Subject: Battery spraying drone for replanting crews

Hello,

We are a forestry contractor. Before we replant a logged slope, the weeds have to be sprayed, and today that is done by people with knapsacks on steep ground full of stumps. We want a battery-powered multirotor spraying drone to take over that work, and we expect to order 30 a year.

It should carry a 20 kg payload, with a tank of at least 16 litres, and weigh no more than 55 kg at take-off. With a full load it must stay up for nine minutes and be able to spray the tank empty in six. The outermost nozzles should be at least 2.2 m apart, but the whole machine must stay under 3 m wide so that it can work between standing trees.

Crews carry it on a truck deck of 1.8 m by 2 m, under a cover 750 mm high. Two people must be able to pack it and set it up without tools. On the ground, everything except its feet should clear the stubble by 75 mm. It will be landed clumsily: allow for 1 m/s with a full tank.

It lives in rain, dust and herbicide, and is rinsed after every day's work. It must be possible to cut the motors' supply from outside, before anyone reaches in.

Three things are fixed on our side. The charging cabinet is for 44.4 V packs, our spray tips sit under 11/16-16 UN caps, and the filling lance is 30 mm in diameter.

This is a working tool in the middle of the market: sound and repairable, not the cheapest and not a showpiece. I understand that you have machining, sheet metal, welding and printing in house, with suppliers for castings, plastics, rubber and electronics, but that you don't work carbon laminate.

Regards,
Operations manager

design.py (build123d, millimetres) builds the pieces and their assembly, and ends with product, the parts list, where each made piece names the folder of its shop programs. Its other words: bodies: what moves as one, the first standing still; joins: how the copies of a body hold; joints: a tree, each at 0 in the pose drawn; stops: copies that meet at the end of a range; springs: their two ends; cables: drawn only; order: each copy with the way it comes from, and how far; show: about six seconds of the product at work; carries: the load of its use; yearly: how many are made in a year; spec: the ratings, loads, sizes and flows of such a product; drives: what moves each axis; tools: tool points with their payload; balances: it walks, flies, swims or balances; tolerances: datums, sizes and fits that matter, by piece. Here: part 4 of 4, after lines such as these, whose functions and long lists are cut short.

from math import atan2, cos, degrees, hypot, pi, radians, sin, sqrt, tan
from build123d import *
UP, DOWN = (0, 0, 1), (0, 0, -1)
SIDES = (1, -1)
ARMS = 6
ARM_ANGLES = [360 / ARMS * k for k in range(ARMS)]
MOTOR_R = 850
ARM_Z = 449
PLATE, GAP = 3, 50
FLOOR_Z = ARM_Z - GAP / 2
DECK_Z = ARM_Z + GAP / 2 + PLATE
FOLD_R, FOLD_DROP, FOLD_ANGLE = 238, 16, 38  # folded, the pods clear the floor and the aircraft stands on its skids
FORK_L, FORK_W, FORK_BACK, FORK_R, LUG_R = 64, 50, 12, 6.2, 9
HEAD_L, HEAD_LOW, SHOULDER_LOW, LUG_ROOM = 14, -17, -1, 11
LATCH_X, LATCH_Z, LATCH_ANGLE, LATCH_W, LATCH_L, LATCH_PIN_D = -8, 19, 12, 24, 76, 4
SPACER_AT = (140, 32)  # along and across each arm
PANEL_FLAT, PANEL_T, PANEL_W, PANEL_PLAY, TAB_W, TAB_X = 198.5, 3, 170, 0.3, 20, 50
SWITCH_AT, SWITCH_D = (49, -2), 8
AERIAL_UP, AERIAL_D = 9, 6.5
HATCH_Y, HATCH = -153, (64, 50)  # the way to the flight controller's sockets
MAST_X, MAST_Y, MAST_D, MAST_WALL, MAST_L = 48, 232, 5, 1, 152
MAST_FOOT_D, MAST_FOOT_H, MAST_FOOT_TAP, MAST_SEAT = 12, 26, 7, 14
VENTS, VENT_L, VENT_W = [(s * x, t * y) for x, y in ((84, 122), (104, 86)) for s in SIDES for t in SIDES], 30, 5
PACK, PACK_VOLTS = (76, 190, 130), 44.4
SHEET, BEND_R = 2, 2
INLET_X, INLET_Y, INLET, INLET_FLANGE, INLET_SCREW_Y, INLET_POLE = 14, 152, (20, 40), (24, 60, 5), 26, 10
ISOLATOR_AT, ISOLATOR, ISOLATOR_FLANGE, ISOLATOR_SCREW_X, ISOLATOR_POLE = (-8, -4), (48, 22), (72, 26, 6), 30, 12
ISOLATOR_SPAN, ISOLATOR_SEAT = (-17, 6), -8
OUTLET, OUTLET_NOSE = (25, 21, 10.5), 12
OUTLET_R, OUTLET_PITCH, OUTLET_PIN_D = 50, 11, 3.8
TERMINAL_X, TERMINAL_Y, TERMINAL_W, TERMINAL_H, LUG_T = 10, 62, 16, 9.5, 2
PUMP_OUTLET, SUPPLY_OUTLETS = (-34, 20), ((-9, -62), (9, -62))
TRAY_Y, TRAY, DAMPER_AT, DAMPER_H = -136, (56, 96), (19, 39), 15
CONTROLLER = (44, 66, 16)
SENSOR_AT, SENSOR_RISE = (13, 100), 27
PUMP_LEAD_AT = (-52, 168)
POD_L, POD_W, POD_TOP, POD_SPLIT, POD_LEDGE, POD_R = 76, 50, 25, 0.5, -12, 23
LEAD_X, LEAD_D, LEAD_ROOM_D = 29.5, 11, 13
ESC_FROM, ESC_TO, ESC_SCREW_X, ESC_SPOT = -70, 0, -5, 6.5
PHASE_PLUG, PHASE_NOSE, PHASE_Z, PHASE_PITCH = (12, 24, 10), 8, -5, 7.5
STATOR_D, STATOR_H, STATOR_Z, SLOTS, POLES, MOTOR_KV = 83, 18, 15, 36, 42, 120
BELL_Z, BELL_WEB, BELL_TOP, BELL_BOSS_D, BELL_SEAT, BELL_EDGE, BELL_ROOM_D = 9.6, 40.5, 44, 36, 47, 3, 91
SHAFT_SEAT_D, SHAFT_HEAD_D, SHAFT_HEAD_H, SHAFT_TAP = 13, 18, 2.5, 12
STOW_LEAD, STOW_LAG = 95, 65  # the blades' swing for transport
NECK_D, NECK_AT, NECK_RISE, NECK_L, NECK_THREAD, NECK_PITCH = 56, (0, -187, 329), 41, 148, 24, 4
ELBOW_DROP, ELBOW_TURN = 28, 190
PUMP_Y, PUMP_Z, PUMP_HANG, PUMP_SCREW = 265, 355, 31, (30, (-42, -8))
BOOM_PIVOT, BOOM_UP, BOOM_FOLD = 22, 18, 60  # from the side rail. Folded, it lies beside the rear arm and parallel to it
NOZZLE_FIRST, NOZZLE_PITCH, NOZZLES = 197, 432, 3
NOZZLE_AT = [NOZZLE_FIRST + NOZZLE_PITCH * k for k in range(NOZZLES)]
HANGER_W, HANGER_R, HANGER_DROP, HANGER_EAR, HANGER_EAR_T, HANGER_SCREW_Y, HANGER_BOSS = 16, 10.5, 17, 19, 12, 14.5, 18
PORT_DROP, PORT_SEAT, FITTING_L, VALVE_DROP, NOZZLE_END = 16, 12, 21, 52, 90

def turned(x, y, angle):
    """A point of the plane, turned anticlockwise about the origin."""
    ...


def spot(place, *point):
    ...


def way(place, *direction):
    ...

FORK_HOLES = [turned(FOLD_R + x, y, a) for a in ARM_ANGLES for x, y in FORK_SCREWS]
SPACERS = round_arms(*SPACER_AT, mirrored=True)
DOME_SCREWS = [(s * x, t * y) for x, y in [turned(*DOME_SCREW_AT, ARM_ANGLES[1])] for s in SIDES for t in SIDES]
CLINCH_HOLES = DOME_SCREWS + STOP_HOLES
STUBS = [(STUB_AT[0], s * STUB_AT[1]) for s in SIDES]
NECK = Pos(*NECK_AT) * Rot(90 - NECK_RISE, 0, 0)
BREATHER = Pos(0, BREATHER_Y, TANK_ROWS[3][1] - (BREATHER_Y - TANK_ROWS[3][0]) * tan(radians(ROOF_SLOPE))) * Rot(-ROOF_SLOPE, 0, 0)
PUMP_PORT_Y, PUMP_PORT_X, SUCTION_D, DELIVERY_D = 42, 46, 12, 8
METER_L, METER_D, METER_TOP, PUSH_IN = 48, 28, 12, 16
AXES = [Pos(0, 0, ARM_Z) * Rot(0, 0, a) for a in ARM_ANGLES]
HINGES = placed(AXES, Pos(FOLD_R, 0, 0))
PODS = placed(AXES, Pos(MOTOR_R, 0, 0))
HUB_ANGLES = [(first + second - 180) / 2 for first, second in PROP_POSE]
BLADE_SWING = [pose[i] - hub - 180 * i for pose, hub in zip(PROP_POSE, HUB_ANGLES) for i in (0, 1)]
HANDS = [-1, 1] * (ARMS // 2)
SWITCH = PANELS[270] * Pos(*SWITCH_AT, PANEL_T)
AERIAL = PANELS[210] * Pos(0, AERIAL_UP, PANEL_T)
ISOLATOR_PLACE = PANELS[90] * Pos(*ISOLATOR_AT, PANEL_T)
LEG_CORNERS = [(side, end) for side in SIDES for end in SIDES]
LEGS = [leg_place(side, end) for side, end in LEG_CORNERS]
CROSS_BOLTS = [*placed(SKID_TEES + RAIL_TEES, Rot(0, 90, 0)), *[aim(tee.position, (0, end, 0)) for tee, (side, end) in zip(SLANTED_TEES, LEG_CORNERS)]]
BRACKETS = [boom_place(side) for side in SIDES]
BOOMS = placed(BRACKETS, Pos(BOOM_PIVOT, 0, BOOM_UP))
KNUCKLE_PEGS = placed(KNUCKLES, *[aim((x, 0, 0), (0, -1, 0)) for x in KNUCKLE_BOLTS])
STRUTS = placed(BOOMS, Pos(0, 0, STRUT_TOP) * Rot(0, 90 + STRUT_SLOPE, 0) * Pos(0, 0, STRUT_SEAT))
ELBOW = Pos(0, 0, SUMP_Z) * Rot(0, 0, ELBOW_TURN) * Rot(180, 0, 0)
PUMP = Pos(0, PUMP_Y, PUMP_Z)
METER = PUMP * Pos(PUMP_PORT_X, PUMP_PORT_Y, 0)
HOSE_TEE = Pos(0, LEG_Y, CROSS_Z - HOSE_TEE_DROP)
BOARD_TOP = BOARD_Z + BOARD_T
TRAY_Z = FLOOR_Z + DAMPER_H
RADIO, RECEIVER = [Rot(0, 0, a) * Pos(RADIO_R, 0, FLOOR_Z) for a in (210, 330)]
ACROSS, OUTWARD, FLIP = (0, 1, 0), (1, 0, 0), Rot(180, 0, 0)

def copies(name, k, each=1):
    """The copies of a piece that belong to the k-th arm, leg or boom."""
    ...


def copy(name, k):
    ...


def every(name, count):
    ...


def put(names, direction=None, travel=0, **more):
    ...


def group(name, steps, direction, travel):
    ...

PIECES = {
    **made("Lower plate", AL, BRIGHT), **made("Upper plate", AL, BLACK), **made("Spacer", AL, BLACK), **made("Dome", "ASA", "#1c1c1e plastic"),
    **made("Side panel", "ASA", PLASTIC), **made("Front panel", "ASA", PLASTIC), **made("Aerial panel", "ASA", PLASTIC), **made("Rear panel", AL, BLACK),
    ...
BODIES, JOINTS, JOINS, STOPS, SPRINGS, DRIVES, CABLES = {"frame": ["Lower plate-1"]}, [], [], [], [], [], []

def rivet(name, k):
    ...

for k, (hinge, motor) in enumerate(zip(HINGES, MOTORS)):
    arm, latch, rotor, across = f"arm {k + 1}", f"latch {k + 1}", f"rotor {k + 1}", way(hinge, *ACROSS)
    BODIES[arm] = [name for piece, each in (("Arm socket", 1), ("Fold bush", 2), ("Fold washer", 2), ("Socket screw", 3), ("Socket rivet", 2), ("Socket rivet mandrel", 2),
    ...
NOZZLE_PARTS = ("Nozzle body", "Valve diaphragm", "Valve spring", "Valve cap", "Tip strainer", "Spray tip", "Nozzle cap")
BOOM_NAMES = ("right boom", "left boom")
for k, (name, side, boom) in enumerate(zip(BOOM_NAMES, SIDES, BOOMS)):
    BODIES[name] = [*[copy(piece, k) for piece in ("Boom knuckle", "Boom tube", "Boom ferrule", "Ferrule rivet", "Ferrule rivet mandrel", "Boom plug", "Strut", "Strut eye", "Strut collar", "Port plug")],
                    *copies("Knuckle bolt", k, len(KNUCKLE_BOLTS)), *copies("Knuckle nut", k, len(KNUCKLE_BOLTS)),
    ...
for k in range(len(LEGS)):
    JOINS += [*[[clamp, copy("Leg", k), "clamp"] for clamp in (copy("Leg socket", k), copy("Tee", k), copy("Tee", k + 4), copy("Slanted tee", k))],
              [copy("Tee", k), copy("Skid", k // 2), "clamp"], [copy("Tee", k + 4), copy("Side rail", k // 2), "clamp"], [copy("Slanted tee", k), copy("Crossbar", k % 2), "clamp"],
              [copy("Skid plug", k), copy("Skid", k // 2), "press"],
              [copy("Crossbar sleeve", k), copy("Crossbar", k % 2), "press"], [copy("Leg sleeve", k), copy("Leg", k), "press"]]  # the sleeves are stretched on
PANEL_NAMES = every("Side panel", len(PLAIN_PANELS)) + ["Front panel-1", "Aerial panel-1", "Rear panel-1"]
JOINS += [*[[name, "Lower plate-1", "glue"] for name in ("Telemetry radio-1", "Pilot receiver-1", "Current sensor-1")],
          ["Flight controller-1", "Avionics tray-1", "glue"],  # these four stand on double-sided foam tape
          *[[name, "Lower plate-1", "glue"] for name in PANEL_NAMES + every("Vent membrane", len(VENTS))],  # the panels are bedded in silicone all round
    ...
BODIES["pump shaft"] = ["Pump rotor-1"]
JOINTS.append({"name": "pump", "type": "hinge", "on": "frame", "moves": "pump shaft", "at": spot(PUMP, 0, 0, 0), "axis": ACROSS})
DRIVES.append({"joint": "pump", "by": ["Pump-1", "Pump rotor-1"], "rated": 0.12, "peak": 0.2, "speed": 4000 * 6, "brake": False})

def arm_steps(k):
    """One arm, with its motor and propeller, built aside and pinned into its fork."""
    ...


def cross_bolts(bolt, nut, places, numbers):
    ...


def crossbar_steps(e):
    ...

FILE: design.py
def side_steps(s):
    """One side's legs, rail and skid."""
    down, out, legs = way(LEGS[2 * s], *UP), way(LEGS[2 * s], *OUTWARD), (2 * s, 2 * s + 1)
    skid_bolts, rail_bolts, bar_bolts = [cross_bolts("Cross bolt", "Cross nut", CROSS_BOLTS, [k + len(LEGS) * row for k in legs]) for row in range(3)]
    rail = [put(copy("Side rail", s)), put(copy("Boom bracket", s), ACROSS, 155), put(copy("Rail screw", s), way(BRACKETS[s], *DOWN), 18),
            *[put(copy("Tee", k + 4), (0, LEG_CORNERS[k][1], 0), 32) for k in legs]]
    skid = [put(copy("Skid", s)), *[put(copy(piece, k), (0, LEG_CORNERS[k][1], 0), travel) for piece, travel in (("Tee", 155), ("Skid plug", 14)) for k in legs], *skid_bolts]
    return [*[put(copy("Leg sleeve", k), (0, LEG_CORNERS[k][1], 0), 40) for k in legs], put(copies("Leg", s, 2), down, 215), *bar_bolts, put(copies("Leg socket screw", s, 8), out, 16),
            *group(f"rail {s + 1}", rail, down, 200), *rail_bolts, put(copies("Tee screw", s + 2, 8), out, 16),
            *group(f"skid {s + 1}", skid, down, 32), put(copies("Tee screw", s, 8), out, 16)]


def boom_steps(s):
    out, back, up, down = way(BOOMS[s], *OUTWARD), way(BOOMS[s], -1, 0, 0), way(BOOMS[s], *UP), way(BOOMS[s], *DOWN)
    hangers = copies("Nozzle hanger", s, NOZZLES)
    strut = [put(copy("Strut", s)), put(copy("Strut eye", s), way(STRUTS[s], *DOWN), 25), put(copy("Strut collar", s), way(STRUTS[s], *UP), 25)]
    steps = [put(copy("Boom tube", s)), put(copy("Boom knuckle", s), back, 28), *cross_bolts("Knuckle bolt", "Knuckle nut", KNUCKLE_PEGS, (2 * s, 2 * s + 1)), put(hangers[0], out, 885),
             put(copy("Boom ferrule", s), out, 600), put(rivet("Ferrule rivet", s), down, 10), *group(f"strut {s + 1}", strut, out, 470),
             put(hangers[1], out, 455), put(hangers[2], out, 20), put(copy("Boom plug", s), out, 14), put(copies("Hanger screw", s, NOZZLES), down, 16),
             *[put([copy(piece, NOZZLES * s + i) for piece in NOZZLE_PARTS], down, 12) for i in range(NOZZLES)],
             put(copies("Hose fitting", s, NOZZLES), back, 12), put([*copies("Hose fitting", NOZZLES + s, NOZZLES - 1), copy("Port plug", s)], out, 12)]
    bolt = [put(copy("Boom bolt", s)), put(copy("Boom bolt washer", s), up, 40), put(copy("Boom spring", s), up, 40)]
    return [*group(BOOM_NAMES[s], steps, out, 60), put(copies("Boom washer", s, 2), ACROSS, 20), *group(f"boom bolt {s + 1}", bolt, down, 36),
            put(copy("Boom nut", s), up, 12), put(copy("Strut post", s), path=[(0, 0, -27.5), way(BOOMS[s], 0, 40, 0)]), put(copy("Strut nut", s), path=[(0, 0, 9), (SIDES[s] * 45, 0, 0)])]


PLATE_SCREWS = len(FORK_HOLES + SPACERS)
ORDER = [
    put("Lower plate-1"), put(every("Hinge fork", ARMS) + every("Spacer", len(SPACERS)), UP, 10), put(every("Lower plate screw", PLATE_SCREWS), DOWN, 14),
    *[put(copy("Catch dowel", k), way(hinge, *ACROSS), 55) for k, hinge in enumerate(HINGES)],
    put(every("Leg socket", 4) + ["Tank keeper-1", "Pump bracket-1"], DOWN, 10), put(every("Leg bolt", 8), UP, 16), put("Keeper screw-1", DOWN, 40), put("Keeper nut-1", UP, 12),
    put(every("Vent membrane", len(VENTS)), UP, 5), put(every("Stub aerial", 2), DOWN, 10), put(["Aerial nut-2", "Aerial nut-3"], UP, 8),
    put(every("Bracket screw", 2), DOWN, 16), put(every("Bracket nut", 2), UP, 12), put("Grommet-1", UP, 10),
    put(every("Standoff", 4) + every("Damper", 4), UP, 10), put(every("Standoff screw", 4) + every("Damper screw", 4), DOWN, 12),
    *group("board", [put("Power board-1"), put(every("Arm fuse", ARMS) + every("Motor outlet", ARMS) + every("Supply terminal", 2), UP, 10)], UP, 10), put(every("Board screw", 4), UP, 10),
    put("Terminal shroud-1", UP, 12), put(every("Cable lug", 2), UP, 15), put(every("Lug screw", 2), UP, 22),
    put("Avionics tray-1", UP, 10), put(every("Tray screw", 4), UP, 10), put(["Flight controller-1", "Telemetry radio-1", "Pilot receiver-1", "Current sensor-1"], UP, 10),
    put(PANEL_NAMES, UP, 55), put(["Grommet-2", "Grommet-3"], ACROSS, 10), put("Isolator socket-1", (0, -1, 0), 12), put(every("Isolator screw", 2), ACROSS, 16),
    put("Arming switch-1", way(SWITCH, *UP), 20), put("Switch nut-1", way(SWITCH, *DOWN), 15), put("Aerial jack-1", way(AERIAL, *DOWN), 14), put("Aerial nut-1", way(AERIAL, *UP), 12),
    *group("deck", [put("Upper plate-1"), put(every("Clinch nut", len(CLINCH_HOLES)), DOWN, 6), put(every("Battery inlet", 2), DOWN, 16),
                    put(every("Mast foot", 2) + every("Battery stop", 2) + ["Battery mat-1", "Dome gasket-1"], UP, 12), put(every("Mast screw", 2), DOWN, 12),
                    put(every("Stop screw", 4) + every("Inlet screw", 4), UP, 10), put("Stop pad-1", (0, -1, 0), 5), put("Stop pad-2", ACROSS, 5)], UP, 15),
    put(every("Upper plate screw", PLATE_SCREWS), UP, 14), put("Whip aerial-1", way(AERIAL, *UP), 12),
    put(["Pump-1", "Pump rotor-1", "Pump inlet-1", "Pump outlet-1"], DOWN, 10), put(every("Pump screw", 4), UP, 12), put("Flow meter-1", OUTWARD, 20), put("Keeper pad-1", DOWN, 22),
    *group("tank", [put("Tank-1"), put("Filler neck-1", way(NECK, *UP), 12), put("Spout-1", DOWN, 6), put("Breather-1", way(BREATHER, *UP), 16),
                    put("Sump strainer-1", DOWN, 5), put("Sump cap-1", DOWN, 40), put("Outlet elbow-1", DOWN, 10), put("Filler cap-1", way(NECK, *UP), 28)], DOWN, 20),
    *crossbar_steps(0), *crossbar_steps(1), *side_steps(0), *side_steps(1), put("Hose tee-1", DOWN, 10), put(every("Tee tie", 2), in_place="tied"),
    *boom_steps(0), *boom_steps(1), *[step for k in range(ARMS) for step in arm_steps(k)],
    put(every("Mast", 2), UP, 15), put(every("Satellite antenna", 2), UP, 12),
    put("Battery-1", UP, 40), put("Battery-2", UP, 40), put(every("Battery strap", 2), in_place="threaded"), put(every("Battery plug", 2), UP, 14),
    put("Dome-1", UP, 200), put(every("Dome screw", len(DOME_SCREWS)), UP, 200),
    put("Isolator plug-1", ACROSS, 18),  # in last and out first
]


def cable(d, finish, *legs, bend=4):
    """A run of straights and bends of so many diameters. Each leg is a body and the corners that it carries."""
    points = [(body, Vector(corner)) for body, *run in legs for corner in run]
    ways = [(b - a).normalized() for (_, a), (_, b) in zip(points, points[1:])]
    through = [(*points[0], ways[0])]
    for (body, corner), before, after in zip(points[1:], ways, ways[1:]):
        back = bend * d * tan(radians(before.get_angle(after)) / 2)
        through += [(body, corner - before * back, before), (body, corner + after * back, after)] if back > 0.5 else [(body, corner, after)]
    through.append((*points[-1], ways[-1]))
    CABLES.append({"d": d, "finish": finish, "through": [[body, [round(v, 2) for v in at], [round(v, 4) for v in along]] for body, at, along in through]})


def run(body, place, *points):
    return body, *[spot(place, *point) for point in points]


# Supply rails
#   44.4 V: two 12S 16 Ah packs in parallel, 480 A at 15C, each behind its own 200 A fuse and plug; 140 A in hover, 192 A at take-off, 270 A rated, 420 A for seconds.
#     The two inlets are wired alike: the inner pole is minus, and its 8 AWG lead goes to the minus terminal; the outer pole is plus, and its lead goes to the isolator.
#     From the isolator two leads go on through the current sensor to the plus terminal. With its loop plug pulled from the rear panel, board and drives are dead.
#   44.4 V, 70 A an arm: soldered 80 A fuse, board outlet, keyed 80 A plug, 10 AWG pair, 80 A speed controller with its own current limit, keyed plug, three 12 AWG phase leads, stator.
#   44.4 V, 1.4 A behind a 5 A fuse: board, two-core lead, the pump's own controller.
#   5 V, 2 A, twice: two regulators, each behind a soldered 2 A fuse and a surge diode of its own, feed the flight controller's two inputs.
#     Either can carry it with the radios, satellite receivers, sensors and switch that it supplies, 1.7 A in all.
# Signals, all at the flight controller
#   PWM outputs 1 to 6: speed controllers, a twisted pair through each arm. PWM output 7: pump. The motors have neither encoder nor brake.
#   Serial ports: two satellite receivers; telemetry radio, with a coaxial lead to the whip; pilot receiver, with two to the stub aerials under the hub.
#   Analogue inputs: current sensor; pack voltage from the board's divider, in the first 5 V lead.
#   Pulse input: flow meter. It holds the dose and counts the litres; no flow with the pump on means an empty tank or a blocked strainer.
#   Safety input: arming switch, which is heeded on the ground only. It and the pilot's kill command stop motors and pump; the isolator cuts their supply.
# Failsafes: a lost link, low packs or an empty tank stop the pump and never the motors. The aircraft holds its place, then flies home by satellite and lands;
#   without a fix it sinks slowly where it is. The motors stop once it has touched down.
RED, DARK, GREY, HOSE = "red rubber", "black rubber", "grey rubber", "#f1efe8 plastic"
MAINS_D, ARM_LEAD_D, PHASE_D, SIGNAL_D, SERIAL_D = 6.5, 5.5, 4.4, 2, 3  # a serial lead has four cores
CONTROLLER_TOP, CONTROLLER_BACK = TRAY_Z + SHEET + CONTROLLER[2], TRAY_Y + CONTROLLER[1] / 2
LOW_LOOM, HIGH_LOOM = CONTROLLER_TOP + 9, CONTROLLER_TOP + 13
PLUG_END, PLUG_RISE = OUTLET_R + OUTLET[0] + 16, BOARD_TOP + OUTLET[2] / 2 - ARM_Z
NOTCH_R = FOLD_R - FORK_L


def from_controller(x, row, level):
    """Out of a socket in the flight controller's lid, under the hatch."""
    y = HATCH_Y + HATCH[1] / 2 - row
    return "frame", (x, y, CONTROLLER_TOP), (x, y, level)


def through_arm(k, y, z):
    """Over the hinge pin, and along the tube to the speed controller."""
    return (run("frame", AXES[k], (NOTCH_R - 4, y, z), (NOTCH_R + 12, y, z)),
            run(f"arm {k + 1}", AXES[k], (FOLD_R + 2, y, z), (FOLD_R + HEAD_L + 10, y, z), (MOTOR_R + ESC_FROM, y, z)))


# Each lead bows in the hub by the 10 to 13 mm that the fold draws out. The braided sleeve round them at the hinge is left undrawn
for k, (axis, socket) in enumerate(zip(AXES, (9, 3, -3, -9, -15, 15))):
    for s, colour in zip(SIDES, (RED, DARK)):
        start = [(r, s * OUTLET_PITCH / 2, PLUG_RISE) for r in (PLUG_END, PLUG_END + 13)]
        cable(ARM_LEAD_D, colour, run("frame", axis, *start, (115, s * 23, 8), (140, s * 21, 13), (152, s * 3, -1)), *through_arm(k, s * 3, -1), bend=3.5)
    cable(SIGNAL_D, GREY, from_controller(socket, 7, LOW_LOOM), run("frame", axis, (104, 0, LOW_LOOM - ARM_Z), (108, 0, -16), (126, 0, -16), (131, 0, 4)), *through_arm(k, 0, 4))
    for (x, y), pole, colour in zip([turned(2.6, 0, a) for a in (0, 120, 240)], (0, PHASE_PITCH, -PHASE_PITCH), (RED, DARK, "yellow rubber")):
        cable(PHASE_D, colour, run(f"arm {k + 1}", PODS[k], (ESC_TO + PHASE_PLUG[0], pole, PHASE_Z), (LEAD_X + x, y, PHASE_Z), (LEAD_X + x, y, POD_TOP + STATOR_Z - 3)), bend=3.5)

LUG_END, LUG_Z, PAIR = TERMINAL_Y + 25, BOARD_TOP + TERMINAL_H + 4.5, 3.5
for s in SIDES:
    x, under, minus, plus = s * INLET_X, DECK_Z - PLATE - INLET_FLANGE[2], INLET_Y - INLET_POLE, INLET_Y + INLET_POLE
    feed, tap = [spot(ISOLATOR_PLACE, t * ISOLATOR_POLE - s * PAIR, 0, ISOLATOR_SPAN[0]) for t in SIDES]
    minus_lug, plus_lug = [[(t * TERMINAL_X + s * PAIR, y, LUG_Z) for y in (SENSOR_AT[1] + 10 + 2 * t, LUG_END)] for t in (-1, 1)]
    for y, rise, colour in ((minus, 60, DARK), (plus, 72, RED)):
        cable(MAINS_D, colour, ("frame", (x, PACK[1] / 2, DECK_Z + rise), (x, y, DECK_Z + rise), (x, y, DECK_Z + 26)))
    cable(MAINS_D, DARK, ("frame", (x, minus, under), (x, minus, LUG_Z - 12), *minus_lug), bend=3)
    cable(MAINS_D, RED, ("frame", (x, plus, under), (x, plus, feed[2]), feed), bend=3.2)
    cable(MAINS_D, RED, ("frame", tap, (tap[0], minus - 7, tap[2]), *plus_lug))
    cable(SERIAL_D, DARK, from_controller(s * 17, 16, HIGH_LOOM), ("frame", (s * 33, -60, HIGH_LOOM), (s * 33, 150, HIGH_LOOM), (s * MAST_X, 184, ARM_Z + AERIAL_UP),
                                                          (s * MAST_X, MAST_Y + 14, ARM_Z + AERIAL_UP), (s * MAST_X, MAST_Y + 14, DECK_Z + MAST_SEAT + MAST_L + 1.3)))
    round_spacers = [(*turned(NOTCH_R - 17, t * s * SPACER_AT[1], 270 + s * ARM_ANGLES[1] / 2), HIGH_LOOM) for t in (-1, 1)]
    cable(SERIAL_D, GREY, from_controller(s * 17, 24, HIGH_LOOM), ("frame", *round_spacers), run("frame", RECEIVER if s > 0 else RADIO, (0, 0, HIGH_LOOM - FLOOR_Z), (0, 0, 14)))

for x, y in SUPPLY_OUTLETS:
    cable(2.5, RED, ("frame", (x, y, BOARD_TOP), (x, y, BOARD_TOP + 26), (x, CONTROLLER_BACK + 12, CONTROLLER_TOP - 8), (x, CONTROLLER_BACK, CONTROLLER_TOP - 8)))
cable(SIGNAL_D, GREY, from_controller(9, 16, HIGH_LOOM), ("frame", (22, -60, HIGH_LOOM), (22, 45, HIGH_LOOM), (SENSOR_AT[0] + 10, 80, FLOOR_Z + 37), (SENSOR_AT[0] + 10, SENSOR_AT[1] - 5, FLOOR_Z + 37)))
cable(SIGNAL_D, GREY, run("frame", SWITCH, (0, 0, -16), (0, 0, -42), (CONTROLLER[0] / 2 - SWITCH_AT[0], 0, -42)))
cable(2.5, DARK, run("frame", RADIO, (8, 0, 14), (8, 0, GAP / 2 + AERIAL_UP)), run("frame", AERIAL, (0, 0, -PANEL_T - 8)))
for s, (x, y), angles in zip(SIDES, STUBS, ((0, 30, 60, 70), (300, 290))):  # along the floor, behind the forks
    cable(SIGNAL_D, DARK, run("frame", RECEIVER, (-6, s * 23, 6)), ("frame", *[(*turned(NOTCH_R - 10, 0, a), FLOOR_Z + 6) for a in angles], (x, y, FLOOR_Z + 26), (x, y, FLOOR_Z + 5)), bend=3.5)
for d, colour, start, (dx, dy), y in ((4, DARK, ("frame", (*PUMP_OUTLET, BOARD_TOP), (*PUMP_OUTLET, LOW_LOOM - 3), (-28, 128, LOW_LOOM - 3)), (0.6, -1.6), -40),
                                      (SIGNAL_D, GREY, (*from_controller(-9, 16, HIGH_LOOM), (-25, -60, HIGH_LOOM), (-29.5, 120, HIGH_LOOM), (-29.5, 152, HIGH_LOOM)), (-2.4, 1), -48)):
    x, back = PUMP_LEAD_AT[0] + dx, PUMP_LEAD_AT[1] + dy
    cable(d, colour, (*start, *[(-28, 152, LOW_LOOM - 3)] * (d > SIGNAL_D), (x, back, start[-1][2]), (x, back, 392), (x, PUMP_Y + y, PUMP_Z)), run("frame", PUMP, (-26, y, 0)), bend=3.5)
x, y = PUMP_LEAD_AT[0] + 1, PUMP_LEAD_AT[1] + 2.5
cable(SIGNAL_D, GREY, from_controller(0, 16, HIGH_LOOM), ("frame", (-18, -60, HIGH_LOOM), (-22, 70, HIGH_LOOM), (-24, 115, LOW_LOOM - 8), (-24, 148, LOW_LOOM - 8), (x, y, LOW_LOOM - 8), (x, y, 403), (x, 215, 403)),
      run("frame", METER, (METER_L / 2, 0, 403 - PUMP_Z), (METER_L / 2, 0, METER_TOP)))

# Liquid: tank, strainer, elbow, suction hose, pump, flow meter, tee, and a hose along each boom that passes under its pivot.
#   Six tips give about 3.8 L/min at 1.2 bar, behind valves that shut at 0.7 bar. The hoses are listed as cables
cable(SUCTION_D, HOSE, run("frame", ELBOW, (8, 0, ELBOW_DROP), (66, 0, ELBOW_DROP)), ("frame", (-122, 25, 122), (-160, 115, 164), (-180, 200, 232)),
      run("frame", PUMP, (-100, PUMP_PORT_Y, 0), (-30, PUMP_PORT_Y, 0)), bend=5.5)  # it stays inside the sweep of the folding rear arm
cable(DELIVERY_D, HOSE, run("frame", METER, (METER_L - PUSH_IN, 0, 0), (METER_L + 42, 0, 0)), run("frame", HOSE_TEE, (105, 140, 20), (0, 80, 0), (0, 8, 0)))
for k, (name, side, boom) in enumerate(zip(BOOM_NAMES, SIDES, BOOMS)):
    level, reach = -HANGER_DROP - PORT_DROP, PORT_SEAT + 2.5
    cable(DELIVERY_D, HOSE, run("frame", HOSE_TEE, (side * 6, 0, 0), (side * 70, 0, 0)), run("frame", boom, (-50, side * 25, level)),
          run(name, boom, (60, 0, level - 4), (NOZZLE_FIRST - 55, 0, level), (NOZZLE_FIRST - reach, 0, level)), bend=9)
    for x in NOZZLE_AT[:-1]:
        cable(DELIVERY_D, HOSE, run(name, boom, (x + reach, 0, level), (x + 60, 0, level), (x + NOZZLE_PITCH / 2, 0, level - 3), (x + NOZZLE_PITCH - 60, 0, level), (x + NOZZLE_PITCH - reach, 0, level)), bend=150)


def blades_stowed(k):
    """Both blades of a propeller, swung in along its arm."""
    leads = sin(radians(HUB_ANGLES[k] - ARM_ANGLES[k])) * HANDS[k] < 0
    return {f"blade {k + 1}{'ab'[i]}": (STOW_LEAD if i == leads else -STOW_LAG) - HANDS[k] * BLADE_SWING[2 * k + i] for i in (0, 1)}


def rotor_parked(k):
    """The least turn that lays a propeller's stowed blades astride its arm, clear of the folded boom's strut."""
    middle = (STOW_LEAD + 180 - STOW_LAG) / 2
    return (HANDS[k] * (ARM_ANGLES[k] - HUB_ANGLES[k]) - middle + 90) % 180 - 90


def arms(joint, value):
    return {f"{joint} {k + 1}": value for k in range(ARMS)}


STOWED = {name: angle for k in range(ARMS) for name, angle in blades_stowed(k).items()}
product = {
    "name": "Six-rotor forestry spraying drone",
    "yearly": 30,
    "pieces": PIECES,
    "bodies": BODIES,
    "joins": JOINS,
    "joints": JOINTS,
    "stops": STOPS,
    "springs": SPRINGS,
    "drives": DRIVES,
    "tools": [{"on": "Tank-1", "at": [0, 0, 290], "payload_kg": 20}],  # 19 litres of spray mix
    "balances": True,
    "cables": CABLES,
    "order": ORDER,
    "carries": [{"on": ["Tank-1"], "newtons": 200}],
    "tolerances": {"Motor shaft": {"features": [{"at": [SHAFT_SEAT_D / 2, 0, BELL_TOP], "size": "h7", "ra": 0.8}]}},  # the seat in the bell
    "show": [
        {"move": {**{f"rotor {k + 1}": 2160 + rotor_parked(k) for k in range(ARMS)}, "pump": 2160}, "seconds": 3, "steady": True},
        {"move": {**STOWED, **arms("latch", LATCH_ANGLE)}, "seconds": 0.6},
        {"move": dict.fromkeys(BOOM_NAMES, BOOM_FOLD), "seconds": 0.7},
        {"move": arms("fold", FOLD_ANGLE), "seconds": 0.9},
        {"move": arms("fold", 0), "seconds": 0.6},
        {"move": dict.fromkeys(BOOM_NAMES, 0), "seconds": 0.5},
        {"move": {**dict.fromkeys(STOWED, 0), **arms("latch", 0)}, "seconds": 0.4}],
    "spec": {"grams": 30000, "volts": PACK_VOLTS, "watts": 6200,
             "loads": [{"on": "Motor base-1", "newtons": 170, "way": UP}],
             "flows": [{"of": "water", "bar": 0.03, "in": spot(NECK, 0, 0, NECK_L - 10), "out": spot(ELBOW, 20, 0, ELBOW_DROP), "bore": 4}]},
}
